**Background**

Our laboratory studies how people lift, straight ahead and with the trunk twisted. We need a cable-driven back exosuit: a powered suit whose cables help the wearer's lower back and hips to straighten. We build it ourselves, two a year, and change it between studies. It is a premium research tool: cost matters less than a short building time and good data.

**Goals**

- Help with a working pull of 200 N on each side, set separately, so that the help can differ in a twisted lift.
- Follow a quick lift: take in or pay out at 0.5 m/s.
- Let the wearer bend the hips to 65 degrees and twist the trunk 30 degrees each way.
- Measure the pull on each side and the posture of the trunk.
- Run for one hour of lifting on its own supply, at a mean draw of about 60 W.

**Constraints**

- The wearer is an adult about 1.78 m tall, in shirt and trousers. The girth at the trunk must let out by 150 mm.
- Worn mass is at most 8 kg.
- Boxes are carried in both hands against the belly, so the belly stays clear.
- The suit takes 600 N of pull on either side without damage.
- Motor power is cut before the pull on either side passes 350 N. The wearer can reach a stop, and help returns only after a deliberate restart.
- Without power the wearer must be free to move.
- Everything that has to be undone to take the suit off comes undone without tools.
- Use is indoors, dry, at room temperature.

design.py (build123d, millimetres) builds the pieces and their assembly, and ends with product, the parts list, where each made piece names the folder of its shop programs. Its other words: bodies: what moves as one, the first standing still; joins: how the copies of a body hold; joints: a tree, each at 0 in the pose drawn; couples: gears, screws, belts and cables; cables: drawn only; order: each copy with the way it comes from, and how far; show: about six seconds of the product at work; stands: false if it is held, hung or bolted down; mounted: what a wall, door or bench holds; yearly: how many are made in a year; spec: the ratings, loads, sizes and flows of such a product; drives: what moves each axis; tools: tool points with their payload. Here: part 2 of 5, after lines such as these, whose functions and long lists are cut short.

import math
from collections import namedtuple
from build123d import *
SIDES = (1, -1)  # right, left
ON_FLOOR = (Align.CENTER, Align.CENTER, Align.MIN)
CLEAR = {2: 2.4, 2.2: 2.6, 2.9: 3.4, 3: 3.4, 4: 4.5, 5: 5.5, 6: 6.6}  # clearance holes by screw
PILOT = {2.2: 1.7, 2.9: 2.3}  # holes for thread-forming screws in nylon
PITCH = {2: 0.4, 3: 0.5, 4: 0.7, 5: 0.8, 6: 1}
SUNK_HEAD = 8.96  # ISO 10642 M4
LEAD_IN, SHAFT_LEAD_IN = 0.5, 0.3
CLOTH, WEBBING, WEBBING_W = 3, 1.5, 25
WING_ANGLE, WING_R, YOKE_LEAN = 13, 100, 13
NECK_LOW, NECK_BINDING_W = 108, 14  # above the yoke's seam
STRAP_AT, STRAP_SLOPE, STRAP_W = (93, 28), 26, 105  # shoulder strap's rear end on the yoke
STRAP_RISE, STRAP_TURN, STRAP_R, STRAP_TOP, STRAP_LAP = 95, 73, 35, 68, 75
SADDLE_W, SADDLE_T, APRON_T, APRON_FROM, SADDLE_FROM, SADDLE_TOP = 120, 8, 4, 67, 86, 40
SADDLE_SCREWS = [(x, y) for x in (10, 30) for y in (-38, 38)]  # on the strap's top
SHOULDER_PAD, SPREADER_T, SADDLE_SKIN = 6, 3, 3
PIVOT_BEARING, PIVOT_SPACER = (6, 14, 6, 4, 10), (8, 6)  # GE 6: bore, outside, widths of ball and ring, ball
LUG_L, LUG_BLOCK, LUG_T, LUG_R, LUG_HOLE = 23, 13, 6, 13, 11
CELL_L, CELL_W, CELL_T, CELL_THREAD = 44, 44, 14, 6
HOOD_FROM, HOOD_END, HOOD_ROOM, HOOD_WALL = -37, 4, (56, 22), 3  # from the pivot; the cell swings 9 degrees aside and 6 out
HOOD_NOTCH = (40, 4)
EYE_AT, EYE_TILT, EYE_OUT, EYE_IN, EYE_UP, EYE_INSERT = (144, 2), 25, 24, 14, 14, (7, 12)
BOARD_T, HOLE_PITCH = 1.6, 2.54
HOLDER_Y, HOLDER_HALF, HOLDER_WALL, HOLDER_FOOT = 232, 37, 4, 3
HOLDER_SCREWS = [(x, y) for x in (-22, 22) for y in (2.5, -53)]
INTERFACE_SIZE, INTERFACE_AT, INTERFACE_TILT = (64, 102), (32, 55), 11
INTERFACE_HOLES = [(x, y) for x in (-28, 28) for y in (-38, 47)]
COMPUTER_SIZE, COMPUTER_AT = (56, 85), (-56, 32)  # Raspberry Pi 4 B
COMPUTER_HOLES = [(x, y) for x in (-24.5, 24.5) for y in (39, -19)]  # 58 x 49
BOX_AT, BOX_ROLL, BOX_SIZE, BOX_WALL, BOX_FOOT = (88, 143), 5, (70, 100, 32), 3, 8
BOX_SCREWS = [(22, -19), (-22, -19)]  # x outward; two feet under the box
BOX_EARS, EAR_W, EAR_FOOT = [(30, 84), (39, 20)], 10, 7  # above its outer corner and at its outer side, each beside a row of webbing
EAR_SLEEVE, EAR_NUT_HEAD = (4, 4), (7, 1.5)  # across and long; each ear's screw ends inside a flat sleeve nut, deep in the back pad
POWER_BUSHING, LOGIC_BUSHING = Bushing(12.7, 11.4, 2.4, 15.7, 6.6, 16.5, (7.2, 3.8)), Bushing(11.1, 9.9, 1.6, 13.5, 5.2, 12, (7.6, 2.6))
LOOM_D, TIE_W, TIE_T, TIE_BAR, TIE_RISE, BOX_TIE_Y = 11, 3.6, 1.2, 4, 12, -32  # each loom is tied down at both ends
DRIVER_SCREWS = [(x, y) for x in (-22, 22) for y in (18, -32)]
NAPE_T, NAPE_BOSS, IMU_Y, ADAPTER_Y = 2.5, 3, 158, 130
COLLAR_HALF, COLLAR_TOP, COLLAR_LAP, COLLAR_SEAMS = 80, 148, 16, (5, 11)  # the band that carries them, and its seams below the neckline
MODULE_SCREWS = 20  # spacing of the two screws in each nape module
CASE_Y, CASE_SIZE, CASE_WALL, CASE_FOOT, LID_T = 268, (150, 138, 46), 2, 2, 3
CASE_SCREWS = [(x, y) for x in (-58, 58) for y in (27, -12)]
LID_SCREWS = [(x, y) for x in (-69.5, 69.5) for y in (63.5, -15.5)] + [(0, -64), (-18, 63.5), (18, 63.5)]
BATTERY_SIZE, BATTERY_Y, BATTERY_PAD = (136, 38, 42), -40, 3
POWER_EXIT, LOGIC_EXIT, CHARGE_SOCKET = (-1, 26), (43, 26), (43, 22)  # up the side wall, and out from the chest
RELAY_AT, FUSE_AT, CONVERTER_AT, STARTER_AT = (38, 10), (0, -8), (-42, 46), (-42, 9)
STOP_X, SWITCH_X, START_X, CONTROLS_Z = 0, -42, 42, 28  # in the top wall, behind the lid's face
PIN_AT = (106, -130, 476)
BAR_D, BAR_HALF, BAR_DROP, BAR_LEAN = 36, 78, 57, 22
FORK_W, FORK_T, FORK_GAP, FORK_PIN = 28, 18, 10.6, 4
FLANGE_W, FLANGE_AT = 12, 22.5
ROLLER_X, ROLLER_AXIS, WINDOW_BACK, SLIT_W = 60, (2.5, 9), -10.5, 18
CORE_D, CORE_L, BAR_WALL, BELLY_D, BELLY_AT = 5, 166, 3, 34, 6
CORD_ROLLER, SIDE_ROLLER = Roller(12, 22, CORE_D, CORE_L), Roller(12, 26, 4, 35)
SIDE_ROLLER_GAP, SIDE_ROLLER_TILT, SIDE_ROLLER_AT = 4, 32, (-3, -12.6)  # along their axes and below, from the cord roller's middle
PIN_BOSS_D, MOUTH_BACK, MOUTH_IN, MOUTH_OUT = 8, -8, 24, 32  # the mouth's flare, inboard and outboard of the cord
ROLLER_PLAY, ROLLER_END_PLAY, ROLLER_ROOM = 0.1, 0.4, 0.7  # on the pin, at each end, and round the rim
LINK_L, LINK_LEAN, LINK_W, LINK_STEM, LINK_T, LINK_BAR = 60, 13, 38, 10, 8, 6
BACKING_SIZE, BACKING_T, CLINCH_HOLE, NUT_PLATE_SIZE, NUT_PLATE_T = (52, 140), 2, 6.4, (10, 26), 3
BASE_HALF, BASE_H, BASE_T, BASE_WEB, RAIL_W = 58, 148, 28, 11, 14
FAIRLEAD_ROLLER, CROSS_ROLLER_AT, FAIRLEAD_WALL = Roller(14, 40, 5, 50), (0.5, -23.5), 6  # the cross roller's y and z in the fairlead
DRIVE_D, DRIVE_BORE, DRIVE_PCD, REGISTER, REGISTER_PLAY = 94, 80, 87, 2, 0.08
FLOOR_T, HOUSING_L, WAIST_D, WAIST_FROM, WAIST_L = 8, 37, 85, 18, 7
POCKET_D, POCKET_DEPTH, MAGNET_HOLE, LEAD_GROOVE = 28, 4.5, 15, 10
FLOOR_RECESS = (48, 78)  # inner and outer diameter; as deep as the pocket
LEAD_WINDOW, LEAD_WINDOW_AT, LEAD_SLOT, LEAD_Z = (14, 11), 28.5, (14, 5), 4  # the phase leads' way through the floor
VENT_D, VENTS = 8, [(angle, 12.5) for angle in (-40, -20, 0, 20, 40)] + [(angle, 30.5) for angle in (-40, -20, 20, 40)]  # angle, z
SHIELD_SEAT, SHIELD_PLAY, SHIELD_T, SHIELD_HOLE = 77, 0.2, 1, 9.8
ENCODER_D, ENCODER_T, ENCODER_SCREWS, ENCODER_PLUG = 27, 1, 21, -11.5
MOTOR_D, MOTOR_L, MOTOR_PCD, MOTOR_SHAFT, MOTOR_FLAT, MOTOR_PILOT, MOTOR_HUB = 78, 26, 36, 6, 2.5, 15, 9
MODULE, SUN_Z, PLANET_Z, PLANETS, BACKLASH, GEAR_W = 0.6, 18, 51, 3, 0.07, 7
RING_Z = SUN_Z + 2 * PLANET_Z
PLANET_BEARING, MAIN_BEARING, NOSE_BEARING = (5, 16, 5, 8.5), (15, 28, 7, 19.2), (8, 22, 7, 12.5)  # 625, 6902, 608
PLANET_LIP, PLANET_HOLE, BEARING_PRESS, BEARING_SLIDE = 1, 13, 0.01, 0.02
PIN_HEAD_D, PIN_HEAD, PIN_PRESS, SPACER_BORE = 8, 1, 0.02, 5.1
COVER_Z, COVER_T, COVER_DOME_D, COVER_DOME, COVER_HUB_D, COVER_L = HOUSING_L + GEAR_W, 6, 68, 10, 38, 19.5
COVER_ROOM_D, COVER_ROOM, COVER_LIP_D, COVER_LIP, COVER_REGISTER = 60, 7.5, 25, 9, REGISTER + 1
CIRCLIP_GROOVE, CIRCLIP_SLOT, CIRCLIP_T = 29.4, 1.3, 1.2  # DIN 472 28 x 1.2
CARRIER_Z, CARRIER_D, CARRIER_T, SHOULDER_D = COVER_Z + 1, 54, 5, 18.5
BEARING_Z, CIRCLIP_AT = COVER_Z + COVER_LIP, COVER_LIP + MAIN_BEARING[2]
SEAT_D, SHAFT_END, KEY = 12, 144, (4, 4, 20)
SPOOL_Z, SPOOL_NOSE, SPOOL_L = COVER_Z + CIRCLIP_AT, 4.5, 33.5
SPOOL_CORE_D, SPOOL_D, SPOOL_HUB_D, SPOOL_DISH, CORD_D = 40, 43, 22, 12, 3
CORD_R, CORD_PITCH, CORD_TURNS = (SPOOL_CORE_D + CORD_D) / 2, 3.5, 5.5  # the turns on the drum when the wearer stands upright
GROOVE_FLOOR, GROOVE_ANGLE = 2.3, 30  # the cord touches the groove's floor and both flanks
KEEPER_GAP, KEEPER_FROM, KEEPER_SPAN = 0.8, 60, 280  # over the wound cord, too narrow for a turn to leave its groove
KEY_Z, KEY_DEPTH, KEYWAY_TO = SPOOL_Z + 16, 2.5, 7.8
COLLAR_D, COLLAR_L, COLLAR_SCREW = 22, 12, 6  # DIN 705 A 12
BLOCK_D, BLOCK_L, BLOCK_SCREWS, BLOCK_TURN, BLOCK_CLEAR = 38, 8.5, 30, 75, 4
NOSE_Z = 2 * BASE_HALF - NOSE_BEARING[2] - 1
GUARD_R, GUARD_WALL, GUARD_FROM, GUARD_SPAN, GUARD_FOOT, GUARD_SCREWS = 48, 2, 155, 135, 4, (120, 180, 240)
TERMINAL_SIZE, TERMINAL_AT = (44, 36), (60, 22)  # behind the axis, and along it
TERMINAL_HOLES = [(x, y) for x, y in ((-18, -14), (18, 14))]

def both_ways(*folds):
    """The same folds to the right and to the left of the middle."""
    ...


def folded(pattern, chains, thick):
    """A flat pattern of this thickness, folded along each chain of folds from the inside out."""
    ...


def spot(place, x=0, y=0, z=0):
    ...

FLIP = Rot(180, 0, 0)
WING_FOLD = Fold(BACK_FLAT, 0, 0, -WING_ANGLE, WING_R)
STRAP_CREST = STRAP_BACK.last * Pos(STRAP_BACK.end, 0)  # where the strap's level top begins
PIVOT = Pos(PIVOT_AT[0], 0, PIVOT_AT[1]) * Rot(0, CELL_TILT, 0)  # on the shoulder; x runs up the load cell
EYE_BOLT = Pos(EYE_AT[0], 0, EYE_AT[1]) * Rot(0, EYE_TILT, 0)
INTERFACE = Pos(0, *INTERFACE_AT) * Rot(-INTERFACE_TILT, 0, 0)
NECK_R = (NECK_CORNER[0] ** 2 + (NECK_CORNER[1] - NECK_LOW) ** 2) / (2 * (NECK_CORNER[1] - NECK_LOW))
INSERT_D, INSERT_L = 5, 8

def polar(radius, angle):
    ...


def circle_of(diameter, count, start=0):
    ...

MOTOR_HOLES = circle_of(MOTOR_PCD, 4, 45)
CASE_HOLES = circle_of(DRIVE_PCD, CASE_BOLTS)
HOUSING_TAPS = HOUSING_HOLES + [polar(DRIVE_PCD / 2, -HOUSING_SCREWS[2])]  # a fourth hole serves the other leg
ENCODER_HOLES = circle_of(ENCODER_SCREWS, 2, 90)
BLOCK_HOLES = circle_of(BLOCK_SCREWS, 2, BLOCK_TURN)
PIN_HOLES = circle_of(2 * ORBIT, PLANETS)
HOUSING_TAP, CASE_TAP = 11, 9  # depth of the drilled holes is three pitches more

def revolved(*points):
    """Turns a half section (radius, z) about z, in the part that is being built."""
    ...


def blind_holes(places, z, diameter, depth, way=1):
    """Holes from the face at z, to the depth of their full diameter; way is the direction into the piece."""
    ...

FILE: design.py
def make_motor_housing():
    """A cup: the motor stands on its floor, the encoder board lies in a pocket behind it, the ring gear in its mouth."""
    out, bore = DRIVE_D / 2, DRIVE_BORE / 2
    with BuildPart() as housing:
        revolved(
            (POCKET_D / 2, 0), (out - LEAD_IN, 0), (out, LEAD_IN), (out, WAIST_FROM), (WAIST_D / 2, WAIST_FROM),
            (WAIST_D / 2, WAIST_FROM + WAIST_L), (out, WAIST_FROM + WAIST_L), (out, HOUSING_L), (bore + LEAD_IN, HOUSING_L),
            (bore, HOUSING_L - LEAD_IN), (bore, FLOOR_T), (MAGNET_HOLE / 2, FLOOR_T), (MAGNET_HOLE / 2, POCKET_DEPTH),
            (POCKET_D / 2, POCKET_DEPTH),
        )
        with BuildSketch():
            Circle(FLOOR_RECESS[1] / 2)
            Circle(FLOOR_RECESS[0] / 2, mode=Mode.SUBTRACT)
        extrude(amount=POCKET_DEPTH, mode=Mode.SUBTRACT)
        Box(out + 1, LEAD_GROOVE, POCKET_DEPTH, align=(Align.MAX, Align.CENTER, Align.MIN), mode=Mode.SUBTRACT)  # the encoder plug's way in
        for way in SIDES:  # the phase leads drop through the floor and leave inside it, away from the bell; the second way serves the other leg
            with BuildSketch():
                with Locations((0, way * LEAD_WINDOW_AT)):
                    RectangleRounded(*LEAD_WINDOW, 3)
            extrude(amount=FLOOR_T, mode=Mode.SUBTRACT)
            with BuildSketch(Plane.XZ.offset(-way * LEAD_WINDOW_AT)):
                with Locations((0, LEAD_Z)):
                    SlotOverall(*LEAD_SLOT)
            extrude(amount=-way * out, mode=Mode.SUBTRACT)
        with Locations(*[Rot(0, 0, angle) * Pos(out, 0, z) * Rot(0, -90, 0) for angle, z in VENTS]):  # air in under the bell's rim and out at its spokes, toward the thigh
            Cylinder(VENT_D / 2, out - bore + 2, align=ON_FLOOR, mode=Mode.SUBTRACT)
        blind_holes(MOTOR_HOLES, 0, CLEAR[4], FLOOR_T)
        blind_holes(HOUSING_TAPS, 0, 4, HOUSING_TAP + 3 * PITCH[4])
        blind_holes(ENCODER_HOLES, POCKET_DEPTH, 2, FLOOR_T - POCKET_DEPTH)
        blind_holes(CASE_HOLES, HOUSING_L, 3, CASE_TAP + 3 * PITCH[3], -1)
    return housing.part


def gear_outline(teeth, tip, root, backlash):
    """Involute teeth of 20 degrees, the first on +x; tip and root are radii, backlash thins each tooth."""
    pitch = MODULE * teeth / 2
    base = pitch * math.cos(math.radians(20))

    def half(radius):
        involute = [math.tan(a) - a for a in (math.radians(20), math.acos(min(base / radius, 1)))]
        return math.degrees((math.pi * MODULE / 2 - backlash) / (2 * pitch) + involute[0] - involute[1])

    foot = max(base, root)
    radii, edges = (foot, (2 * foot + tip) / 3, tip), []
    for k in range(teeth):
        angle = k * 360 / teeth
        up, down = ([polar(r, angle + way * half(r)) for r in radii] for way in (-1, 1))
        start, end, following = (polar(root, a) for a in (angle - half(root), angle + half(root), angle + 360 / teeth - half(root)))
        if foot > root:
            edges += [Edge.make_line(start, up[0]), Edge.make_line(down[0], end)]
        edges += [Edge.make_three_point_arc(*up), Edge.make_line(up[2], down[2]), Edge.make_three_point_arc(*down), Edge.make_line(end, following)]
    return Face(Wire(edges))


def spur_outline(teeth):
    return gear_outline(teeth, MODULE * (teeth / 2 + 1), MODULE * (teeth / 2 - 1.25), BACKLASH)


RING_TIP = MODULE * (RING_Z / 2 - 0.85)  # the tips are cut back, to clear the planets' roots
RING_ROOT = MODULE * (RING_Z / 2 + 1.25)
SPIGOT_D, RELIEF_D = DRIVE_BORE - REGISTER_PLAY, 2 * RING_ROOT + 1


def ring_opening():
    return gear_outline(RING_Z, RING_ROOT, RING_TIP, -BACKLASH)


def make_ring_gear():
    """A spigot on each face centres it in the motor housing and in the cover."""
    out, spigot, relief, seat = DRIVE_D / 2, SPIGOT_D / 2, RELIEF_D / 2, SHIELD_SEAT / 2
    with BuildPart() as ring:
        revolved(
            (RING_TIP - 1, 0), (relief, 0), (relief, SHIELD_T - REGISTER), (seat, SHIELD_T - REGISTER), (seat, -REGISTER), (spigot, -REGISTER),
            (spigot, 0), (out, 0), (out, GEAR_W),
            (spigot, GEAR_W), (spigot, GEAR_W + REGISTER), (relief, GEAR_W + REGISTER), (relief, GEAR_W), (RING_TIP - 1, GEAR_W),
        )
        extrude(ring_opening(), GEAR_W, dir=(0, 0, 1), mode=Mode.SUBTRACT)
        blind_holes(CASE_HOLES, 0, CLEAR[3], GEAR_W)
    return ring.part


def grease_shield_flat():
    with BuildSketch() as flat:
        Circle((SHIELD_SEAT - SHIELD_PLAY) / 2)
        Circle(SHIELD_HOLE / 2, mode=Mode.SUBTRACT)
    return flat.sketch


def make_grease_shield():
    """Bonded in the ring gear, round the rotor's hub. It shuts the gears, with 4 g of lithium EP grease NLGI 2, off from the motor and its air."""
    with BuildPart() as shield:
        extrude(grease_shield_flat(), SHIELD_T)
    return shield.part


def flat_bore(play=0.0):
    with BuildSketch() as bore:
        Circle((MOTOR_SHAFT + play) / 2)
        with Locations((MOTOR_FLAT + play / 2, 0)):
            Rectangle(MOTOR_SHAFT, MOTOR_SHAFT, align=(Align.MIN, Align.CENTER), mode=Mode.SUBTRACT)
    return bore.sketch


SUN_PLAY = 0.06


def make_sun_gear():
    """Driven by the flat on the motor's shaft, and bonded to it."""
    with BuildPart() as sun:
        extrude(spur_outline(SUN_Z), GEAR_W, dir=(0, 0, 1))
        extrude(flat_bore(SUN_PLAY), GEAR_W, mode=Mode.SUBTRACT)
    return sun.part


def make_planet_gear():
    seat = (PLANET_BEARING[1] - BEARING_PRESS) / 2
    with BuildPart() as planet:
        extrude(spur_outline(PLANET_Z), GEAR_W, dir=(0, 0, 1))
        with BuildSketch(Plane.XZ):
            Polygon(
                (0, 0), (seat + LEAD_IN, 0), (seat, LEAD_IN), (seat, GEAR_W - PLANET_LIP), (PLANET_HOLE / 2, GEAR_W - PLANET_LIP),
                (PLANET_HOLE / 2, GEAR_W), (0, GEAR_W), align=None,
            )
        revolve(axis=Axis.Z, mode=Mode.SUBTRACT)
    return planet.part


PIN_SEAT = GEAR_W - PLANET_LIP  # the planet's bearing ends here, from the gears' motor-side face
SPACER_L = CARRIER_Z - HOUSING_L - PIN_SEAT
PIN_L = PLANET_BEARING[2] + SPACER_L + CARRIER_T


def make_planet_pin():
    """Goes through the planet's bearing and its spacer, and is pressed into the carrier."""
    r, edge = PLANET_BEARING[0] / 2, SHAFT_LEAD_IN
    with BuildPart() as pin:
        revolved((0, -PIN_HEAD), (PIN_HEAD_D / 2, -PIN_HEAD), (PIN_HEAD_D / 2, 0), (r, 0), (r, PIN_L - edge), (r - edge, PIN_L), (0, PIN_L))
    return pin.part


def make_planet_spacer():
    with BuildPart() as spacer:
        Cylinder(PIN_HEAD_D / 2, SPACER_L, align=ON_FLOOR)
        Hole(SPACER_BORE / 2)
    return spacer.part


MAIN_SEAT, SPOOL_SEAT, NOSE_SEAT = MAIN_BEARING[0] + BEARING_PRESS, SEAT_D - 0.02, NOSE_BEARING[0] + 0.006  # m5, f7, k5
STUB_D = NOSE_BEARING[0] - 0.2
CARRIER_WINDOW, CARRIER_WINDOWS = 14, circle_of(36, PLANETS, 60)


def chamfered(diameter, z):
    return [(diameter, z - SHAFT_LEAD_IN), (diameter - 2 * SHAFT_LEAD_IN, z)]


SHAFT_PROFILE = [  # diameter, z
    (CARRIER_D, CARRIER_Z + CARRIER_T), (SHOULDER_D, CARRIER_Z + CARRIER_T), (SHOULDER_D, BEARING_Z),
    (MAIN_SEAT, BEARING_Z), *chamfered(MAIN_SEAT, SPOOL_Z - 0.5),
    (SPOOL_SEAT, SPOOL_Z - 0.5), *chamfered(SPOOL_SEAT, NOSE_Z),
    (NOSE_SEAT, NOSE_Z), (NOSE_SEAT, 2 * BASE_HALF),
    (STUB_D, 2 * BASE_HALF + 1), *chamfered(STUB_D, SHAFT_END),  # eased, so that the 608 slides up to its seat
]


def make_carrier_shaft():
    """Planet carrier and spool shaft in one, so that pins and journals run true."""
    with BuildPart() as shaft:
        revolved((0, CARRIER_Z), (CARRIER_D / 2, CARRIER_Z), *[(d / 2, z) for d, z in SHAFT_PROFILE], (0, SHAFT_END))
        blind_holes(PIN_HOLES, CARRIER_Z, PLANET_BEARING[0] - PIN_PRESS, CARRIER_T)
        blind_holes(CARRIER_WINDOWS, CARRIER_Z, CARRIER_WINDOW, CARRIER_T)
        with BuildSketch(Plane.YZ.offset(SEAT_D / 2 - KEY_DEPTH)):  # keyway for DIN 6885 A 4 x 4 x 20
            with Locations((0, KEY_Z)):
                SlotOverall(KEY[2], KEY[0], rotation=90)
        extrude(amount=KEY_DEPTH, mode=Mode.SUBTRACT)
    return shaft.part


def make_gear_cover():
    """Closes the gear case; the main bearing, between a lip and a circlip, sets the shaft's place both ways."""
    out, bore, seat, lip = DRIVE_D / 2, DRIVE_BORE / 2, (MAIN_BEARING[1] - BEARING_PRESS) / 2, COVER_LIP
    groove = [(seat, CIRCLIP_AT + CIRCLIP_SLOT), (CIRCLIP_GROOVE / 2, CIRCLIP_AT + CIRCLIP_SLOT), (CIRCLIP_GROOVE / 2, CIRCLIP_AT), (seat, CIRCLIP_AT)]
    with BuildPart() as cover:
        revolved(
            (bore + LEAD_IN, 0), (out, 0), (out, COVER_T - LEAD_IN), (out - LEAD_IN, COVER_T),
            (COVER_DOME_D / 2 + COVER_DOME - COVER_T, COVER_T), (COVER_DOME_D / 2, COVER_DOME), (COVER_HUB_D / 2, COVER_DOME),
            (COVER_HUB_D / 2, COVER_L), (seat + LEAD_IN, COVER_L), (seat, COVER_L - LEAD_IN), *groove, (seat, lip), (COVER_LIP_D / 2, lip),
            (COVER_LIP_D / 2, COVER_ROOM), (COVER_ROOM_D / 2, COVER_ROOM), (COVER_ROOM_D / 2, COVER_REGISTER), (bore, COVER_REGISTER),
            (bore, LEAD_IN),
        )
        blind_holes(CASE_HOLES, 0, CLEAR[3], COVER_T)
    return cover.part


DISH_D, KNOT_HOLE, KNOT_AT, KNOT_D = SPOOL_CORE_D - 6, 3.5, SPOOL_L - 3, 5.6
KNOT_R = (DISH_D + SPOOL_HUB_D) / 4


def along_groove(section, turns=1):
    """A section in the xz plane, swept along the groove of the right-hand winch, down from the knot."""
    path = Helix(CORD_PITCH, turns * CORD_PITCH, CORD_R, mode=Mode.PRIVATE)
    return Pos(0, 0, KNOT_AT) * Rot(0, 0, 180) * Solid.sweep(section.face(), path, is_frenet=True).mirror(Plane.XY)


def groove_section():
    floor, top = SPOOL_CORE_D / 2, SPOOL_D / 2 + 0.3
    half = GROOVE_FLOOR / 2 + (top - floor) * math.tan(math.radians(GROOVE_ANGLE / 2))
    with BuildSketch(Plane.XZ) as section:
        Polygon((floor, -GROOVE_FLOOR / 2), (top, -half), (top, half), (floor, GROOVE_FLOOR / 2), align=None)
    return section.sketch


def make_spool_right():
    """One layer of cord lies in a left-hand groove; its end goes through the drum and is knotted in the dished outer face."""
    rim, bore, face, dish, turn = SPOOL_D / 2, SEAT_D / 2, SPOOL_L, DISH_D / 2, along_groove(groove_section())
    with BuildPart() as spool:
        revolved(
            (bore, 0), (SHOULDER_D / 2, 0), (SHOULDER_D / 2, SPOOL_NOSE), (rim, SPOOL_NOSE), (rim, face), (dish, face),
            (dish, face - SPOOL_DISH), (SPOOL_HUB_D / 2, face - SPOOL_DISH), (SPOOL_HUB_D / 2, face), (bore, face),
        )
        for k in range(-2, 8):
            add(Pos(0, 0, -k * CORD_PITCH) * turn, mode=Mode.SUBTRACT)
        Box(KEYWAY_TO, KEY[0], SPOOL_L, align=(Align.MIN, Align.CENTER, Align.MIN), mode=Mode.SUBTRACT)
        with Locations(Pos(-dish + 1, 0, KNOT_AT) * Rot(0, -90, 0)):
            Cylinder(KNOT_HOLE / 2, rim - dish + 2, align=ON_FLOOR, mode=Mode.SUBTRACT)
    return spool.part


def make_spool_left():
    with BuildPart() as spool:
        add(make_spool_right().mirror(Plane.XZ))
    return spool.part


def make_bearing_block():
    """The 608 bearing slides in it, so that the printed base's width puts no load on the balls."""
    out, seat = BLOCK_D / 2, (NOSE_BEARING[1] + BEARING_SLIDE) / 2
    with BuildPart() as block:
        revolved((seat, 0), (out, 0), (out, BLOCK_L - LEAD_IN), (out - LEAD_IN, BLOCK_L), (seat + LEAD_IN, BLOCK_L), (seat, BLOCK_L - LEAD_IN))
        blind_holes(BLOCK_HOLES, 0, 3, BLOCK_L)
    return block.part


def tie_saddle(place):
    """A bridge for a cable tie, in the part that is being built. The loom runs along the z of its place; x points away from the wall."""
    top = -LOOM_D / 2
    with Locations(place * Pos(top, 0, 0)):
        Box(TIE_RISE + top + 1, TIE_BAR, 14, align=(Align.MAX, Align.CENTER, Align.CENTER))
    with Locations(place * Pos(top - TIE_BAR, 0, 0)):
        Box(TIE_RISE + top - TIE_BAR - 0.2, TIE_BAR, TIE_W + 1, align=(Align.MAX, Align.CENTER, Align.CENTER), mode=Mode.SUBTRACT)


def guard_tie(side):
    return Rot(0, 0, side * GUARD_SCREWS[0]) * Pos(GUARD_R + GUARD_WALL + TIE_RISE, 0, COVER_Z + 1)


GUARD_Z, GUARD_END = COVER_Z + COVER_T, SPOOL_Z + SPOOL_L
TERMINAL = Pos(-TERMINAL_AT[0], 0, TERMINAL_AT[1]) * Plane((0, 0, 0), (0, 0, 1), (-1, 0, 0)).location  # on the drive, facing rearward


def make_drive_guard_right():
    """Shields the drive's back and underside, keeps slack turns in their groove, and carries the terminal board and the loom's tie."""
    out, keep = GUARD_R + GUARD_WALL, CORD_R + CORD_D / 2 + KEEPER_GAP
    cone, foot, drum = GUARD_END - 8, GUARD_Z + GUARD_FOOT, SPOOL_Z + SPOOL_NOSE
    with BuildPart() as guard:
        with BuildSketch(Plane.XZ.rotated((0, 0, GUARD_FROM))):
            Polygon(
                (GUARD_R, 1), (out, 1), (out, cone), (keep + 4, GUARD_END), (keep, GUARD_END), (keep, drum), (keep + GUARD_WALL, drum),
                (keep + GUARD_WALL, GUARD_END - 2), (GUARD_R, cone - 1), (GUARD_R, foot), (COVER_DOME_D / 2 + 5, foot),
                (COVER_DOME_D / 2 + 5, GUARD_Z), (GUARD_R, GUARD_Z), align=None,
            )
        revolve(axis=Axis.Z, revolution_arc=GUARD_SPAN)
        with BuildSketch(Plane.XZ.rotated((0, 0, KEEPER_FROM))):  # the keeper is open only where the cord leaves
            Polygon(
                (keep, drum), (keep + GUARD_WALL, drum), (keep + GUARD_WALL, GUARD_END - 2), (keep + 4, GUARD_END - 2), (keep + 4, GUARD_END),
                (keep, GUARD_END), align=None,
            )
        revolve(axis=Axis.Z, revolution_arc=KEEPER_SPAN)
        with BuildSketch(Plane.XZ.rotated((0, 0, GUARD_SCREWS[0] - 10))):  # the foot runs on to the loom's tie
            Polygon(
                (GUARD_R, HOUSING_L), (out, HOUSING_L), (out, foot), (COVER_DOME_D / 2 + 5, foot), (COVER_DOME_D / 2 + 5, GUARD_Z),
                (GUARD_R, GUARD_Z), align=None,
            )
        revolve(axis=Axis.Z, revolution_arc=GUARD_FROM - GUARD_SCREWS[0] + 10)
        tie_saddle(guard_tie(1))
        screws = [polar(DRIVE_PCD / 2, angle) for angle in GUARD_SCREWS]
        blind_holes(screws, GUARD_Z, CLEAR[3], GUARD_FOOT)
        blind_holes(screws, foot, 6.5, GUARD_END - foot)  # way for the screws and their key
        with Locations(*[TERMINAL * Pos(x, y, 0) * FLIP for x, y in TERMINAL_HOLES + [(x, -y) for x, y in TERMINAL_HOLES]]):
            Cylinder(2.8, TERMINAL_AT[0] - GUARD_R + 2, align=ON_FLOOR)
            Cylinder(PILOT[2.2] / 2, 6, align=ON_FLOOR, mode=Mode.SUBTRACT)
        Cylinder(GUARD_R, GUARD_Z, align=ON_FLOOR, mode=Mode.SUBTRACT)
        with Locations((-GUARD_R, 0, 0)):  # notch for the encoder's lead
            Box(8, 6, 8, mode=Mode.SUBTRACT)
    return guard.part


def make_drive_guard_left():
    with BuildPart() as guard:
        add(make_drive_guard_right().mirror(Plane.XZ))
    return guard.part


def board(size, holes, hole, thick=BOARD_T):
    with BuildPart() as bare:
        with BuildSketch():
            RectangleRounded(*size, 2)
            with Locations(*holes):
                Circle(hole / 2, mode=Mode.SUBTRACT)
        extrude(amount=thick)
    return bare.part


def make_encoder_board():
    with BuildPart() as bare:
        with BuildSketch():
            Circle(ENCODER_D / 2)
            with Locations(*ENCODER_HOLES):
                Circle(1.1, mode=Mode.SUBTRACT)
        extrude(amount=ENCODER_T)
    return bare.part


def make_terminal_board():
    return board(TERMINAL_SIZE, TERMINAL_HOLES, 2.7)


def make_interface_board():
    return board(INTERFACE_SIZE, INTERFACE_HOLES, 3.2)


# ================================================================ Seat bar
FORK_X = PIN_AT[0]
# The cord runs between two side rollers, which stand square to its way between upright and a deep bend. They take it from either side,
# when the legs are apart and when the trunk twists, and lead it onto the cord roller.
GUIDE = Pos(ROLLER_X, *ROLLER_AXIS) * Rot(SIDE_ROLLER_TILT, 0, 0) * Pos(0, *SIDE_ROLLER_AT)  # between the side rollers; y runs along them
SIDE_ROLLER_AXES = [Pos(way * (SIDE_ROLLER.d + SIDE_ROLLER_GAP) / 2, 0) * Rot(-90, 0, 0) for way in SIDES]
GUIDE_HALF = SIDE_ROLLER.d + SIDE_ROLLER_GAP / 2 + ROLLER_ROOM


def bar_mouth():
    """The room that the cord sweeps under the side rollers; the seats of their pins stand in it."""
    with BuildPart(mode=Mode.PRIVATE) as mouth:
        with BuildSketch(Plane(GUIDE * Plane.XZ.location)):
            Polygon(
                (-GUIDE_HALF, 0), (-GUIDE_HALF, -3), (-MOUTH_IN, -12), (-MOUTH_IN, -BAR_D), (MOUTH_OUT, -BAR_D), (MOUTH_OUT, -12), (GUIDE_HALF, -3),
                (GUIDE_HALF, 0), align=None,
            )
        extrude(amount=BAR_D, both=True)
        split(bisect_by=Plane.XZ.offset(-MOUTH_BACK), keep=Keep.BOTTOM)
        with Locations(*[GUIDE * axis for axis in SIDE_ROLLER_AXES]):
            Cylinder(PIN_BOSS_D / 2, 2 * BAR_D, mode=Mode.SUBTRACT)
    return mouth.part


def make_bar_half_right():
    """A hollow round beam with a window for the cord's three rollers, a turned-up end with a fork, and two lugs at the joint."""
    r, elbow = BAR_D / 2, 30
    with BuildPart() as half:
        with BuildSketch(Plane.YZ):
            Circle(r)
        extrude(amount=BAR_HALF + r)
        mitre_plane = Plane((BAR_HALF, 0, 0), (0, 1, 0), (math.cos(math.radians(22)), 0, math.sin(math.radians(22))))
        with BuildSketch(mitre_plane.offset(-3)):
            RegularPolygon(r - 0.5, 8, major_radius=True, rotation=22.5)
        with BuildSketch(Plane((FORK_X, 0, elbow), (0, 1, 0), (math.cos(math.radians(62)), 0, math.sin(math.radians(62))))) as top:
            Rectangle(FORK_T + 4, FORK_W + 3)
            chamfer(top.vertices(), 4)
        arm = loft(mode=Mode.PRIVATE)
        split(bisect_by=mitre_plane, keep=Keep.BOTTOM)
        add(arm)
        with BuildSketch(Plane.XY):  # a smooth belly toward the seat covers the side rollers
            flank = ((-28, 0), (-28, 10), (-16, BELLY_D / 2), (13, BELLY_D / 2), (20, 8), (20, 0))
            Polygon(*[(ROLLER_X + x, BELLY_AT + y) for x, y in flank], align=None)
        revolve(axis=Axis((0, BELLY_AT, 0), (1, 0, 0)))
        with BuildSketch(Plane.YZ.offset(FORK_X - FORK_W / 2)):
            Polygon((-FORK_T / 2, elbow - 6), (FORK_T / 2, elbow - 6), (FORK_T / 2, BAR_DROP), (-FORK_T / 2, BAR_DROP), align=None)
            with Locations((0, BAR_DROP)):
                Circle(FORK_T / 2)
        extrude(amount=FORK_W)
        with Locations((FORK_X, 0, BAR_DROP - 12)):
            Box(FORK_GAP, 2 * FORK_T, 30, align=ON_FLOOR, mode=Mode.SUBTRACT)
        with BuildSketch(Plane.YZ):
            SlotCenterToCenter(2 * FLANGE_AT, 10, rotation=90)
        extrude(amount=FLANGE_W)
        with BuildSketch(Plane.YZ):
            with Locations((0, FLANGE_AT), (0, -FLANGE_AT)):
                Circle(CLEAR[3] / 2)
        extrude(amount=FLANGE_W, mode=Mode.SUBTRACT)
        with BuildSketch(Plane.YZ.offset(FORK_X)):
            with Locations((0, BAR_DROP)):
                Circle(FORK_PIN / 2 + 0.15)
        extrude(amount=FORK_W, both=True, mode=Mode.SUBTRACT)
        with BuildSketch(Plane.YZ):  # hollow from the joint, round a boss for the core
            Circle(r - BAR_WALL)
            with Locations((ROLLER_AXIS[0], ROLLER_AXIS[1] + 5)):
                SlotCenterToCenter(10, CORE_D + 5, rotation=90, mode=Mode.SUBTRACT)
        extrude(amount=ROLLER_X - MOUTH_IN - BAR_WALL, mode=Mode.SUBTRACT)
        with BuildSketch(Plane.YZ):  # the core's hole
            with Locations(ROLLER_AXIS):
                Circle(CORE_D / 2 + 0.15)
        extrude(amount=CORE_L / 2 + 0.5, mode=Mode.SUBTRACT)
        (y, z), room = ROLLER_AXIS, CORD_ROLLER.d / 2 + ROLLER_ROOM
        with BuildSketch(Plane.YZ.offset(ROLLER_X)):  # the cord roller goes in from below
            with Locations(Pos(y, z) * Rot(0, 0, SIDE_ROLLER_TILT)):
                Circle(room)
                Rectangle(2 * room, -SIDE_ROLLER_AT[1], align=(Align.CENTER, Align.MAX))
        extrude(amount=CORD_ROLLER.length / 2 + ROLLER_END_PLAY, both=True, mode=Mode.SUBTRACT)
        for wide, low in ((SLIT_W, WINDOW_BACK / 2), (SIDE_ROLLER.d + SIDE_ROLLER_GAP - PIN_BOSS_D, -r)):  # the cord leaves by a slit on top
            with Locations((ROLLER_X, WINDOW_BACK, low)):
                Box(wide, y - 2 - WINDOW_BACK, BAR_D, align=(Align.CENTER, Align.MIN, Align.MIN), mode=Mode.SUBTRACT)
        add(bar_mouth(), mode=Mode.SUBTRACT)
        with Locations(GUIDE):  # the side rollers' pocket
            Box(2 * GUIDE_HALF, SIDE_ROLLER.length + 2 * ROLLER_END_PLAY, SIDE_ROLLER.d + 2 * ROLLER_ROOM, mode=Mode.SUBTRACT)
        with Locations(*[GUIDE * axis * Pos(0, 0, -SIDE_ROLLER.pin_l / 2) for axis in SIDE_ROLLER_AXES]):  # their pins go in from the seat's side
            Cylinder(SIDE_ROLLER.pin / 2 + 0.1, 2 * BAR_D, align=ON_FLOOR, mode=Mode.SUBTRACT)
    return half.part


def make_bar_half_left():
    with BuildPart() as half:
        add(make_bar_half_right().mirror(Plane.YZ))
    return half.part


def make_bar_core():
    with BuildPart() as core:
        Cylinder(CORE_D / 2, CORE_L)
    return core.part


def make_plain_roller(size):
    with BuildPart() as roller:
        Cylinder(size.d / 2, size.length)
        Hole((size.pin + ROLLER_PLAY) / 2)
    return roller.part


def make_cord_roller():
    return make_plain_roller(CORD_ROLLER)


def make_side_roller():
    return make_plain_roller(SIDE_ROLLER)


def make_fairlead_roller():
    return make_plain_roller(FAIRLEAD_ROLLER)


def make_hanger_link():
    """A T: an eye for the fork's bolt, and a round bar between two cheeks for the strap."""
    gap, shoulder = WEBBING_W / 2 + 1, LINK_L - 10
    with BuildPart() as link:
        with BuildSketch(Plane.XZ) as front:
            with BuildLine():
                Polyline(
                    (0, 0), (LINK_STEM / 2, 0), (LINK_STEM / 2, 24), (12, shoulder - 11), (LINK_W / 2, shoulder - 10),
                    (LINK_W / 2, LINK_L + 6), (gap, LINK_L + 6), (gap, shoulder), (0, shoulder),
                )
                mirror(about=Plane.YZ)
            make_face()
            fillet(front.vertices().filter_by(lambda v: v.Y > 1), 1.5)
        extrude(amount=LINK_T / 2, both=True)
        with Locations(Rot(0, 90, 0)):
            Cylinder(8, LINK_STEM)
            Cylinder(FORK_PIN / 2 + 0.2, LINK_STEM, mode=Mode.SUBTRACT)
        with Locations(Pos(0, 0, LINK_L) * Rot(0, 90, 0)):
            Cylinder(LINK_BAR / 2, LINK_W - 2)
    return link.part


# ================================================================ Shoulder fittings
def saddle_section(thick, start, top):
    """Follows the strap's outer face from 'start' on its rise to 'top' along its crest."""
    centre, turn = Vector(STRAP_RISE, -STRAP_R), math.radians(STRAP_TURN)
    out, along, half = Vector(math.sin(turn), math.cos(turn)), Vector(math.cos(turn), -math.sin(turn)), Vector(math.sin(turn / 2), math.cos(turn / 2))
    with BuildSketch(Plane.XZ) as section:
        with BuildLine():
            for radius in (STRAP_R + CLOTH, STRAP_R + CLOTH + thick):
                Line((start, radius - STRAP_R), (STRAP_RISE, radius - STRAP_R))
                ThreePointArc((STRAP_RISE, radius - STRAP_R), centre + half * radius, centre + out * radius)
                Line(centre + out * radius, centre + out * radius + along * top)
            Line((start, CLOTH), (start, CLOTH + thick))
            Line(*(centre + out * (STRAP_R + CLOTH + t) + along * top for t in (0, thick)))
        make_face()
    return section.sketch


def make_shoulder_mount():
    """A saddle on the shoulder strap, a hood in whose end wall the load cell hangs on a ball, and a boss for the anchor strap's eye bolt."""
    (room_w, room_t), (_, outside, ball_w, ring_w, _) = HOOD_ROOM, PIVOT_BEARING
    with BuildPart() as mount:
        extrude(saddle_section(APRON_T, APRON_FROM, SADDLE_TOP), STRAP_W / 2, both=True)
        extrude(saddle_section(SADDLE_T, SADDLE_FROM, SADDLE_TOP), SADDLE_W / 2, both=True)
        with BuildPart(mode=Mode.PRIVATE) as hood:
            with BuildSketch(Plane(PIVOT * Plane.YZ.offset(HOOD_FROM).location)) as arch:
                with Locations((0, room_t / 2 + HOOD_WALL)):
                    Rectangle(room_w + 2 * HOOD_WALL, 52, align=(Align.CENTER, Align.MAX))
                chamfer(arch.vertices().group_by(Axis.Y)[-1], 3)
            extrude(amount=HOOD_END - HOOD_FROM)
            chamfer(hood.faces().sort_by(Axis.X)[-1].edges().sort_by(Axis.Z)[-1], 3)
            with BuildSketch(Plane(PIVOT * Pos(HOOD_FROM, 0, room_t / 2))):  # a shallow notch in the roof's rim, over the cell's lead
                Trapezoid(*HOOD_NOTCH, 45, rotation=-90, align=(Align.CENTER, Align.MIN))
            extrude(amount=HOOD_WALL, mode=Mode.SUBTRACT)
            extrude(saddle_section(-STRAP_R / 1.2, 0, SADDLE_TOP), SADDLE_W, both=True, mode=Mode.SUBTRACT)
        add(max(hood.solids(), key=lambda solid: solid.volume))
        for middle, wide in ((17, 29), (50.5, 12)):  # pockets toward the strap
            for way in SIDES:
                pocket = Pos(0, way * middle, 0) * saddle_section(SADDLE_T - SADDLE_SKIN, SADDLE_FROM + SADDLE_SKIN, SADDLE_TOP - SADDLE_SKIN)
                extrude(pocket, wide / 2, both=True, mode=Mode.SUBTRACT)
        with Locations(*[PIVOT * Pos(HOOD_FROM + HOOD_WALL, way * (room_w / 2 - 10), -room_t / 2 - HOOD_WALL) for way in SIDES]):  # and under the hood's floor
            Box(HOOD_END - HOOD_FROM - 2 * HOOD_WALL - 2, 20, 21, align=(Align.MIN, Align.CENTER, Align.MAX), mode=Mode.SUBTRACT)
        with Locations(EYE_BOLT * Rot(0, -90, 0)):
            Cylinder(9, 14, align=ON_FLOOR)
            Cylinder(9, 6, align=(Align.CENTER, Align.CENTER, Align.MAX), mode=Mode.SUBTRACT)
            Cylinder(EYE_INSERT[0] / 2, EYE_SHANK + 1, align=ON_FLOOR, mode=Mode.SUBTRACT)
        with Locations(PIVOT * Pos(-ball_w / 2 - PIVOT_SPACER[1] + 4, 0, 0)):
            Box(CELL_L, room_w, room_t, align=(Align.MAX, Align.CENTER, Align.CENTER), mode=Mode.SUBTRACT)
        with Locations(PIVOT * Pos(-ring_w / 2, 0, 0) * Rot(0, 90, 0)):  # the cord pulls the bearing's ring onto this shoulder
            Cylinder(outside / 2 + 0.1, outside, align=ON_FLOOR, mode=Mode.SUBTRACT)
            Cylinder(outside / 2 - 1.5, outside, mode=Mode.SUBTRACT)
        with Locations(*[STRAP_CREST * Pos(x, y, CLOTH) for x, y in SADDLE_SCREWS]):
            Cylinder(INSERT_D / 2, SADDLE_T, align=ON_FLOOR, mode=Mode.SUBTRACT)
    return mount.part


LUG_W, LUG_TAP, LUG_NECK = 40, 8, LUG_L - LUG_BLOCK


def eye_lug_outline():
    touch = math.degrees(math.atan2(LUG_W / 2, LUG_NECK) + math.acos(LUG_R / math.hypot(LUG_W / 2, LUG_NECK)))
    with BuildSketch() as outline:
        with BuildLine():
            Polyline(polar(LUG_R, -touch), (LUG_NECK, -LUG_W / 2), (LUG_L, -LUG_W / 2), (LUG_L, LUG_W / 2), (LUG_NECK, LUG_W / 2), polar(LUG_R, touch))
            CenterArc((0, 0), LUG_R, touch, 360 - 2 * touch)
        make_face()
    return outline.sketch

def make_eye_lug():
    """Screwed to the load cell's lower end; the cord's hook hangs in its eye."""
    with BuildPart() as lug:
        extrude(eye_lug_outline(), CELL_T / 2, both=True)
        with Locations(*[(LUG_NECK, 0, way * (LUG_T + CELL_T) / 2) for way in SIDES]):
            Box(LUG_W, 2 * LUG_W, CELL_T, align=(Align.MAX, Align.CENTER, Align.CENTER), mode=Mode.SUBTRACT)
        Hole(LUG_HOLE / 2)
        with Locations(Pos(LUG_L, 0, 0) * Rot(0, 90, 0)):
            Hole(CELL_THREAD / 2, LUG_TAP + 2 * PITCH[CELL_THREAD])
    return lug.part


# ================================================================ Holders for the electronics
def pilot_posts(places, diameter, height, screw, depth):
    """Posts that hang from these places, each with a hole for a thread-forming screw."""
    with Locations(*[place * FLIP for place in places]):
        Cylinder(diameter / 2, height, align=ON_FLOOR)
        Cylinder(PILOT[screw] / 2, depth, align=ON_FLOOR, mode=Mode.SUBTRACT)


def double_d(diameter, flats):
    with BuildSketch() as outline:
        Circle(diameter / 2)
        Rectangle(diameter, flats, mode=Mode.INTERSECT)
    return outline.sketch


def bushing_hole(place, size, wall):
    """In the part that is being built; a wall that is too thick for the bushing is thinned from inside."""
    extrude(place * double_d(size.hole, size.flats), -wall, mode=Mode.SUBTRACT)
    if wall > size.panel:
        with Locations(place * Pos(0, 0, -size.panel) * FLIP):
            Cylinder(size.head / 2, wall - size.panel, align=ON_FLOOR, mode=Mode.SUBTRACT)


def make_controller_holder():
    """An open cradle: the computer on four posts, the interface board on ledges between two cheeks."""
    deck, inner = HOLDER_FOOT + HOLDER_WALL, HOLDER_HALF - HOLDER_WALL
    low, high = (spot(INTERFACE, 0, way * (INTERFACE_SIZE[1] / 2 + 4), 4) for way in (-1, 1))
    with BuildPart() as holder:
        with BuildSketch(Plane.XY.offset(HOLDER_FOOT)) as plate:
            with BuildLine():
                Polyline((0, -81), (29, -81), (29, -36), (HOLDER_HALF, -26), (HOLDER_HALF, 66), (0, 66))
                mirror(about=Plane.YZ)
            make_face()
            with Locations((0, 34), (0, -40)):
                RectangleRounded(30, 46, 6, mode=Mode.SUBTRACT)
        extrude(amount=HOLDER_WALL)
        for start in (inner, -HOLDER_HALF):
            with BuildSketch(Plane.YZ.offset(start)):
                Polygon((-26, deck), (66, deck), (high.Y, 22), (high.Y, high.Z), (low.Y, low.Z), align=None)
                with Locations((4, 30), (48, 26)):
                    RectangleRounded(30, 24, 5, mode=Mode.SUBTRACT)
            extrude(amount=HOLDER_WALL)
        with Locations(*[INTERFACE * Pos(x + math.copysign(1.5, x), y, 0) for x, y in INTERFACE_HOLES]):
            Box(11, 8, 9, align=(Align.CENTER, Align.CENTER, Align.MAX))
        pilot_posts([INTERFACE * Pos(x, y, 0) for x, y in INTERFACE_HOLES], 7, 9, 2.9, 9)
        with Locations(*[(x, y + COMPUTER_AT[0], deck) for x, y in COMPUTER_HOLES]):
            Cone(4.4, 3, COMPUTER_AT[1] - deck, align=ON_FLOOR)
        blind_holes([(x, y + COMPUTER_AT[0]) for x, y in COMPUTER_HOLES], COMPUTER_AT[1], PILOT[2.2], 7, -1)
        pilot_posts([Pos(x, y, 0) * FLIP for x, y in HOLDER_SCREWS], 9, 11, 2.9, 11)
    return holder.part


DRIVER = Pos(0, 4, BOX_FOOT + BOX_WALL)  # in its box
BOX_EXIT = Pos(0, -BOX_SIZE[1] / 2, BOX_FOOT + BOX_SIZE[2] / 2) * Rot(90, 0, 0)  # of the power leads
BOX_TIE = Plane((0, BOX_TIE_Y, BOX_FOOT + BOX_SIZE[2] - 1 + TIE_RISE), (0, 0, 1), (0, 1, 0)).location


def make_driver_box_right():
    """A sleeve, open at the top, on two feet and two ears; the cord passes under its upper inner corner."""
    wide, high, deep = BOX_SIZE
    with BuildPart() as box:
        with Locations((0, 0, BOX_FOOT)):
            Box(wide, high, deep, align=ON_FLOOR)
        fillet(box.edges().filter_by(Axis.Y), 2)
        with Locations((0, BOX_WALL, BOX_FOOT + BOX_WALL)):
            Box(wide - 2 * BOX_WALL, high, deep - 2 * BOX_WALL, align=ON_FLOOR, mode=Mode.SUBTRACT)
        with BuildSketch(Plane.XY.offset(BOX_FOOT + deep)):  # a sunk panel inside a rim
            RectangleRounded(wide - 8, high - 8, 2)
        extrude(amount=-1, mode=Mode.SUBTRACT)
        with BuildSketch(Plane.XY.offset(BOX_FOOT + deep)):
            with Locations((-16, 38), (16, 38)):  # vents
                RectangleRounded(20, 5, 1)
            with Locations((0, 2)):  # USB lead and loom come out here
                RectangleRounded(50, 15, 2)
        extrude(amount=-BOX_WALL, mode=Mode.SUBTRACT)
        with BuildSketch(Plane.XY.offset(BOX_FOOT)):  # air reaches the driver's heat plate here
            RectangleRounded(28, 72, 5)
        extrude(amount=BOX_WALL, mode=Mode.SUBTRACT)
        tie_saddle(BOX_TIE)
        bushing_hole(BOX_EXIT, POWER_BUSHING, BOX_WALL)
        pilot_posts([Pos(x, y, 0) * FLIP for x, y in BOX_SCREWS], 10, BOX_FOOT + 1, 2.9, BOX_FOOT + 2)
        (top_x, top_y), (side_x, side_y) = BOX_EARS
        with BuildSketch(Plane.XY.offset(BOX_FOOT)):
            Polygon((top_x - 2 * EAR_W, high / 2), (top_x + 3, high / 2), (top_x + EAR_W / 2, top_y), (top_x - EAR_W / 2, top_y), align=None)
            with Locations((side_x, side_y)):
                Rectangle(EAR_W, EAR_W, align=(Align.MAX, Align.CENTER))
            with Locations(*BOX_EARS):
                Circle(EAR_W / 2)
        extrude(amount=BOX_WALL)
        with Locations(*BOX_EARS):
            Cylinder(EAR_FOOT / 2, BOX_FOOT, align=ON_FLOOR)
        blind_holes(BOX_EARS, 0, CLEAR[3], BOX_FOOT + BOX_WALL)
        with Locations(*[DRIVER * Pos(x, y, 0) for x, y in DRIVER_SCREWS]):
            Cylinder(CLEAR[3] / 2, 2 * BOX_WALL, mode=Mode.SUBTRACT)
    return box.part


def make_driver_box_left():
    with BuildPart() as box:
        add(make_driver_box_right().mirror(Plane.YZ))
    return box.part


def make_nape_carrier():
    """A collar band from shoulder to shoulder, sewn inside the yoke in two rows along the neckline; it holds the inertial sensor at the nape."""
    centre = (0, NECK_LOW + NECK_R)
    with BuildSketch() as flat:
        with Locations(centre):
            Circle(NECK_R + COLLAR_LAP)
        Polygon(
            (-COLLAR_HALF, 0), (COLLAR_HALF, 0), (COLLAR_HALF, COLLAR_TOP), (17, COLLAR_TOP), (17, IMU_Y + 11), (-17, IMU_Y + 11),
            (-17, COLLAR_TOP), (-COLLAR_HALF, COLLAR_TOP), align=None, mode=Mode.INTERSECT,
        )
        fillet(flat.vertices().filter_by(lambda v: abs(v.X) > 1), 3)
        with Locations(centre):  # stitch holes
            for seam in COLLAR_SEAMS:
                with PolarLocations(NECK_R + seam, 13, -114, 48, endpoint=True):
                    Circle(1, mode=Mode.SUBTRACT)
        with Locations((-41, ADAPTER_Y + 2), (41, ADAPTER_Y + 2)):  # slots through which spare wire can be tied down
            with GridLocations(9, 0, 2, 1):
                SlotOverall(14, 3, rotation=90, mode=Mode.SUBTRACT)
    band = folded(flat.sketch, both_ways(WING_FOLD._replace(radius=WING_R - NAPE_T)), NAPE_T)
    with BuildPart() as carrier:
        add(Pos(0, 0, -NAPE_T) * band)
        pilot_posts([Pos(way * MODULE_SCREWS / 2, y, NAPE_BOSS) for y in (IMU_Y, ADAPTER_Y) for way in SIDES], 5.5, NAPE_BOSS + NAPE_T, 2.2, NAPE_BOSS + NAPE_T)
    return carrier.part


CASE_FLOOR, CASE_TOP = CASE_FOOT + CASE_WALL, CASE_FOOT + CASE_SIZE[2]
UNIT_TABS = {"relay": (RELAY_AT, (0, 19)), "converter": (CONVERTER_AT, (25, 0)), "fuse": (FUSE_AT, (-20, 0)), "starter": (STARTER_AT, (0, 17.5))}
CASE_UNITS = [(x + right, y + above) for (x, y), (right, above) in UNIT_TABS.values()]  # where each is screwed down
UNIT_BOSS = 6.5
STOP_PLACE, SWITCH_PLACE, START_PLACE = (Pos(x, CASE_SIZE[1] / 2, CONTROLS_Z) * Rot(-90, 0, 0) for x in (STOP_X, SWITCH_X, START_X))


def case_side(side, place):
    return Pos(-side * CASE_SIZE[0] / 2, *place) * Rot(0, -90 * side, 0) * Rot(0, 0, 90)


CASE_EXITS, LOGIC_PLACE, CHARGE_PLACE = [case_side(side, POWER_EXIT) for side in SIDES], case_side(1, LOGIC_EXIT), case_side(-1, CHARGE_SOCKET)


def make_battery_case():
    wide, high, deep = CASE_SIZE
    with BuildPart() as case:
        with BuildSketch(Plane.XY.offset(CASE_FOOT)):
            RectangleRounded(wide, high, 6)
        extrude(amount=deep)
        with BuildSketch(Plane.XY.offset(CASE_FLOOR)):
            RectangleRounded(wide - 2 * CASE_WALL, high - 2 * CASE_WALL, 4)
        extrude(amount=deep, mode=Mode.SUBTRACT)
        for y in (-1, 1):  # ribs that keep the battery in its bay
            with Locations((0, BATTERY_Y + y * (BATTERY_SIZE[1] / 2 + 1.5), CASE_FLOOR)):
                Box(wide - 2, 2, 14, align=ON_FLOOR)
        for x in SIDES:
            with Locations((x * (BATTERY_SIZE[0] / 2 + 3), BATTERY_Y, CASE_FLOOR)):
                Box(5, 12, 14, align=ON_FLOOR)
        pilot_posts([Pos(x, y, CASE_TOP) for x, y in LID_SCREWS], 8, CASE_TOP - CASE_FLOOR, 2.9, 12)
        pilot_posts([Pos(x, y, 0) * FLIP for x, y in CASE_SCREWS], 8, 10, 2.9, 10)
        pilot_posts([Pos(x, y, CASE_FLOOR + UNIT_BOSS) for x, y in CASE_UNITS], 7, UNIT_BOSS, 2.9, UNIT_BOSS + CASE_WALL)
        for place, size in zip([*CASE_EXITS, LOGIC_PLACE], (POWER_BUSHING, POWER_BUSHING, LOGIC_BUSHING)):
            bushing_hole(place, size, CASE_WALL)
        with Locations(CHARGE_PLACE):
            Hole(4.1, CASE_WALL)
        for place, hole in ((STOP_PLACE, 16.2), (START_PLACE, 12.2)):  # 16 and 12 mm panel buttons
            with Locations(place):
                Hole(hole / 2, CASE_WALL)
        with Locations(SWITCH_PLACE):  # 19 x 13 rocker
            Box(19.2, 12.9, 2 * CASE_WALL, mode=Mode.SUBTRACT)
        with Locations(*[(side * x, -high / 2, CASE_TOP - 14) for side in SIDES for x in (30, 36, 42, 48, 54)]):  # the pack vents downward, away from the face
            Box(2, 2 * CASE_WALL, 16, mode=Mode.SUBTRACT)
        with Locations(*[(side * wide / 2, y, CASE_TOP - 14) for side in SIDES for y in (14, 20, 26, 32)]):  # warm air leaves at the sides
            Box(2 * CASE_WALL, 2, 16, mode=Mode.SUBTRACT)
    return case.part


def case_lid_flat():
    with BuildSketch() as flat:
        RectangleRounded(*CASE_SIZE[:2], 6)
        with Locations(*LID_SCREWS):
            Circle(CLEAR[2.9] / 2, mode=Mode.SUBTRACT)
    return flat.sketch


def make_case_lid():
    """No wire runs to it, so it comes right off."""
    with BuildPart() as lid:
        extrude(case_lid_flat(), LID_T)
    return lid.part


def battery_pad_flat():
    with BuildSketch() as flat:
        RectangleRounded(BATTERY_SIZE[0] - 16, BATTERY_SIZE[1] - 8, 3)
    return flat.sketch


def make_battery_pad():
    """Under the lid; it is squeezed by a third, and keeps the battery down."""
    with BuildPart() as pad:
        extrude(battery_pad_flat(), BATTERY_PAD)
    return pad.part


# ================================================================ Bought parts. Threads are ISO metric; bearings are 625, 6902 and 608.
HEADS = {
    "ISO7380": {3: (5.7, 1.65), 4: (7.6, 2.2), 5: (9.5, 2.75), 6: (10.5, 3.3)}, "ISO4762": {3: (5.5, 3), 4: (7, 4)}, "ISO7045": {2: (4, 1.6)},
    "TAPPING": {2.2: (4.2, 1.8), 2.9: (5.5, 2.4)},
}


def make_screw(kind, d, length):
    across, high = HEADS[kind][d]
    tip = 0.8 * d if kind == "TAPPING" else 0.12 * d
    with BuildPart() as screw:
        with BuildSketch(Plane.XZ):
            with BuildLine():
                Polyline(
                    (across / 2, high * (0.9 if kind == "ISO4762" else 0.2)), (across / 2, 0), (d / 2, 0), (d / 2, tip - length),
                    (d * (0.1 if kind == "TAPPING" else 0.38), -length), (0, -length), (0, high),
                    (across * (0.45 if kind == "ISO4762" else 0.25), high),
                )
                SagittaArc(
                    (across * (0.45 if kind == "ISO4762" else 0.25), high), (across / 2, high * (0.9 if kind == "ISO4762" else 0.2)),
                    0.01 * across * (1 if kind == "ISO4762" else 4),
                )
            make_face()
        revolve(axis=Axis.Z)
        with BuildSketch(Plane.XY.offset(high)):
            if kind in ("ISO7380", "ISO4762"):
                RegularPolygon(d * (0.41 if kind == "ISO4762" else 0.32), 6, major_radius=False)
            else:
                Rectangle(0.9 * d, 0.22 * d)
                Rectangle(0.22 * d, 0.9 * d)
        extrude(amount=-0.6 * high, mode=Mode.SUBTRACT)
    return screw.part


def make_sunk_screw(d, length):
    with BuildPart() as screw:
        revolved((0, 0), (SUNK_HEAD / 2, 0), (d / 2, (d - SUNK_HEAD) / 2), (d / 2, 0.1 * d - length), (0.4 * d, -length), (0, -length))
        with BuildSketch():
            RegularPolygon(0.32 * d, 6, major_radius=False)
        extrude(amount=-0.4 * d, mode=Mode.SUBTRACT)
    return screw.part


def make_ring(bore, outside, low, high):
    """Washers, inserts, bearing rings and the like."""
    with BuildPart() as ring:
        revolved((bore / 2, low), (outside / 2, low), (outside / 2, high), (bore / 2, high))
    return ring.part


def make_bearing_inner(size):
    return make_ring(size[0], size[3], 0, size[2])


def make_bearing_outer(size):
    """The outer ring with its balls and seals."""
    inside, ring, out, wide = size[3] / 2 + 0.1, size[1] / 2 - 0.25 * (size[1] - size[3]) / 2, size[1] / 2, size[2]
    with BuildPart() as outer:
        revolved((inside, 0.3), (ring, 0.3), (ring, 0), (out, 0), (out, wide), (ring, wide), (ring, wide - 0.3), (inside, wide - 0.3))
    return outer.part


def make_thin_nut(d, flats, high):
    with BuildPart() as nut:
        with BuildSketch():
            RegularPolygon(flats / 2, 6, major_radius=False)
        extrude(amount=high)
        Hole(d / 2)
    return nut.part


def make_lock_nut(d, flats, hexagon, high):
    with BuildPart() as nut:
        with BuildSketch():
            RegularPolygon(flats / 2, 6, major_radius=False)
        extrude(amount=hexagon)
        Cylinder(0.47 * flats, high, align=ON_FLOOR)
        Hole(d / 2)
    return nut.part


def make_sleeve_nut(d):
    """The post of a binding screw: its sleeve goes through stiffener and cloth, and its slotted head bears at z = 0."""
    (sleeve, long), (head, high) = EAR_SLEEVE, EAR_NUT_HEAD
    with BuildPart() as nut:
        revolved((d / 2, -long), (sleeve / 2, -long), (sleeve / 2, 0), (head / 2, 0), (head / 2, high), (d / 2, high))
        fillet(nut.faces().sort_by(Axis.Z)[-1].outer_wire().edges(), high / 2)
        with Locations((0, 0, high)):
            Box(head, 0.8, 1, mode=Mode.SUBTRACT)
    return nut.part


def make_clinch_nut():
    with BuildPart() as nut:
        revolved((2.5, -0.9), (CLINCH_HOLE / 2, -0.9), (CLINCH_HOLE / 2, 0), (4.35, 0), (4.35, 2), (2.5, 2))
    return nut.part


def make_circlip():
    """As it sits in its groove; it thins toward the two lugs."""
    out = CIRCLIP_GROOVE / 2
    with BuildPart() as ring:
        with BuildSketch():
            Circle(out)
            with Locations((0, -0.6)):
                Circle(out - 2.3, mode=Mode.SUBTRACT)
            with PolarLocations(out - 2.5, 2, -113, 92):
                Circle(2.3)
                Circle(1, mode=Mode.SUBTRACT)
            Rectangle(5.4, 2 * out, align=(Align.CENTER, Align.MAX), mode=Mode.SUBTRACT)
        extrude(amount=CIRCLIP_T)
    return ring.part


def make_dowel(d, length):
    with BuildPart() as dowel:
        Cylinder(d / 2, length, align=ON_FLOOR)
        chamfer(dowel.edges().filter_by(GeomType.CIRCLE), 0.1 * d)
    return dowel.part


def make_pivot_ball():
    bore, _, wide, _, ball = PIVOT_BEARING
    with BuildPart() as inner:
        Sphere(ball / 2)
        Cylinder(ball, wide, mode=Mode.INTERSECT)
        Hole(bore / 2)
    return inner.part


def make_pivot_ring():
    _, outside, _, wide, ball = PIVOT_BEARING
    with BuildPart() as outer:
        Cylinder(outside / 2, wide)
        Sphere(ball / 2 + 0.04, mode=Mode.SUBTRACT)
    return outer.part


def make_loom_tie():
    """Drawn tight round the loom and the bridge of its saddle."""
    bridge = -LOOM_D / 2 - TIE_BAR
    with BuildPart() as tie:
        with BuildSketch():
            for grow, mode in ((TIE_T, Mode.ADD), (0, Mode.SUBTRACT)):
                Circle(LOOM_D / 2 + grow, mode=mode)
                with Locations((bridge - grow, 0)):
                    Rectangle(grow - bridge, TIE_BAR + 2 * grow, align=(Align.MIN, Align.CENTER), mode=mode)
        extrude(amount=TIE_W / 2, both=True)
        with Locations((0, LOOM_D / 2 + 0.5, 0)):
            Box(6.4, 4.6, 6.2, align=(Align.CENTER, Align.MIN, Align.CENTER))
    return tie.part


def make_set_screw(d, length):
    with BuildPart() as screw:
        revolved((0, 0), (d / 2, 0), (d / 2, 0.1 * d - length), (0.4 * d, -length), (0, -length))
        with BuildSketch():
            RegularPolygon(d / 4, 6, major_radius=False)
        extrude(amount=-0.4 * d, mode=Mode.SUBTRACT)
    return screw.part


def make_key():
    with BuildPart() as key:
        with BuildSketch():
            SlotOverall(KEY[2], KEY[0])
        extrude(amount=KEY[1])
    return key.part


def make_collar():
    with BuildPart() as collar:
        revolved(
            (SEAT_D / 2, 0), (COLLAR_D / 2 - 0.5, 0), (COLLAR_D / 2, 0.5), (COLLAR_D / 2, COLLAR_L - 0.5), (COLLAR_D / 2 - 0.5, COLLAR_L),
            (SEAT_D / 2, COLLAR_L),
        )
        with Locations(Pos(0, 0, COLLAR_L / 2) * Rot(0, 90, 0)):
            Cylinder(COLLAR_SCREW / 2, COLLAR_D, align=ON_FLOOR, mode=Mode.SUBTRACT)
    return collar.part


MOTOR_TAP, MAGNET_SIZE, COIL_AT = 5, (6, 2), 29.5
THERMISTOR_SIZE = (4, 6, 1.5)
THERMISTOR = Pos(0, COIL_AT, MOTOR_TAP + 2 - THERMISTOR_SIZE[2])  # under the coil at the phase leads' notch


def make_motor_stator():
    """Base and bearing tube of the outrunner; its spigot centres it in the housing's floor."""
    with BuildPart() as stator:
        revolved(
            (MOTOR_SHAFT / 2 + 0.1, 1), (5, 1), (5, -1.5), (MOTOR_PILOT / 2 - 0.02, -1.5), (MOTOR_PILOT / 2 - 0.02, 0),
            (MOTOR_D / 2 - 5, 0), (MOTOR_D / 2 - 2, 3), (23, 3), (23, MOTOR_TAP + 2), (12, MOTOR_TAP + 2), (12, MOTOR_L - 5),
            (MOTOR_SHAFT / 2 + 0.1, MOTOR_L - 5),
        )
        blind_holes(MOTOR_HOLES, 0, 4, MOTOR_TAP)
        with Locations((0, MOTOR_D / 2, 0)):  # the phase leads come out here
            Box(12, MOTOR_D - 46, 10, mode=Mode.SUBTRACT)
    return stator.part


def make_motor_windings():
    with BuildPart() as windings:
        with BuildSketch(Plane.XY.offset(MOTOR_TAP + 2)):
            Circle(25)
            Circle(12, mode=Mode.SUBTRACT)
            with PolarLocations(COIL_AT, 24):
                Rectangle(11.6, 5.6)
        extrude(amount=13)
    return windings.part


def make_motor_bell():
    """Magnet ring, spoked top and shaft; the shaft has a flat for the sun gear."""
    seat, r = HOUSING_L - FLOOR_T, MOTOR_D / 2
    with BuildPart() as bell:
        revolved(
            (0, 0.7), (MOTOR_SHAFT / 2, 0.7), (MOTOR_SHAFT / 2, MOTOR_L - 4), (r - 3, MOTOR_L - 4), (r - 3, 5), (r, 5), (r, MOTOR_L - 3),
            (r - 4, MOTOR_L), (MOTOR_HUB / 2, MOTOR_L), (MOTOR_HUB / 2, seat), (0, seat),
        )
        with BuildSketch(Plane.XY.offset(MOTOR_L)):
            with PolarLocations(24, 6):
                Circle(8)
        extrude(amount=-4, mode=Mode.SUBTRACT)
        with BuildSketch(Plane.XY.offset(seat)):
            add(flat_bore())
        extrude(amount=GEAR_W)
    return bell.part


def make_magnet():
    with BuildPart() as magnet:
        Cylinder(MAGNET_SIZE[0] / 2, MAGNET_SIZE[1], align=ON_FLOOR)
    return magnet.part


def make_cord_turns(side):
    """The part of the cord that is on the drum when the wearer stands upright, with its end and the knot on it."""
    r = CORD_D / 2 - 0.02
    with BuildSketch(Plane.XZ) as section:
        with Locations((CORD_R, 0)):
            Circle(r)
    turns = along_groove(section.sketch, CORD_TURNS)
    with BuildPart() as cord:
        add(turns if side > 0 else turns.mirror(Plane.XZ))
        with Locations(Pos(-CORD_R, 0, KNOT_AT) * Rot(0, 90, 0)):
            Cylinder(r - 0.2, CORD_R - KNOT_R, align=ON_FLOOR)
        with Locations((-KNOT_R, 0, KNOT_AT)):
            Sphere(KNOT_D / 2)
    return cord.part
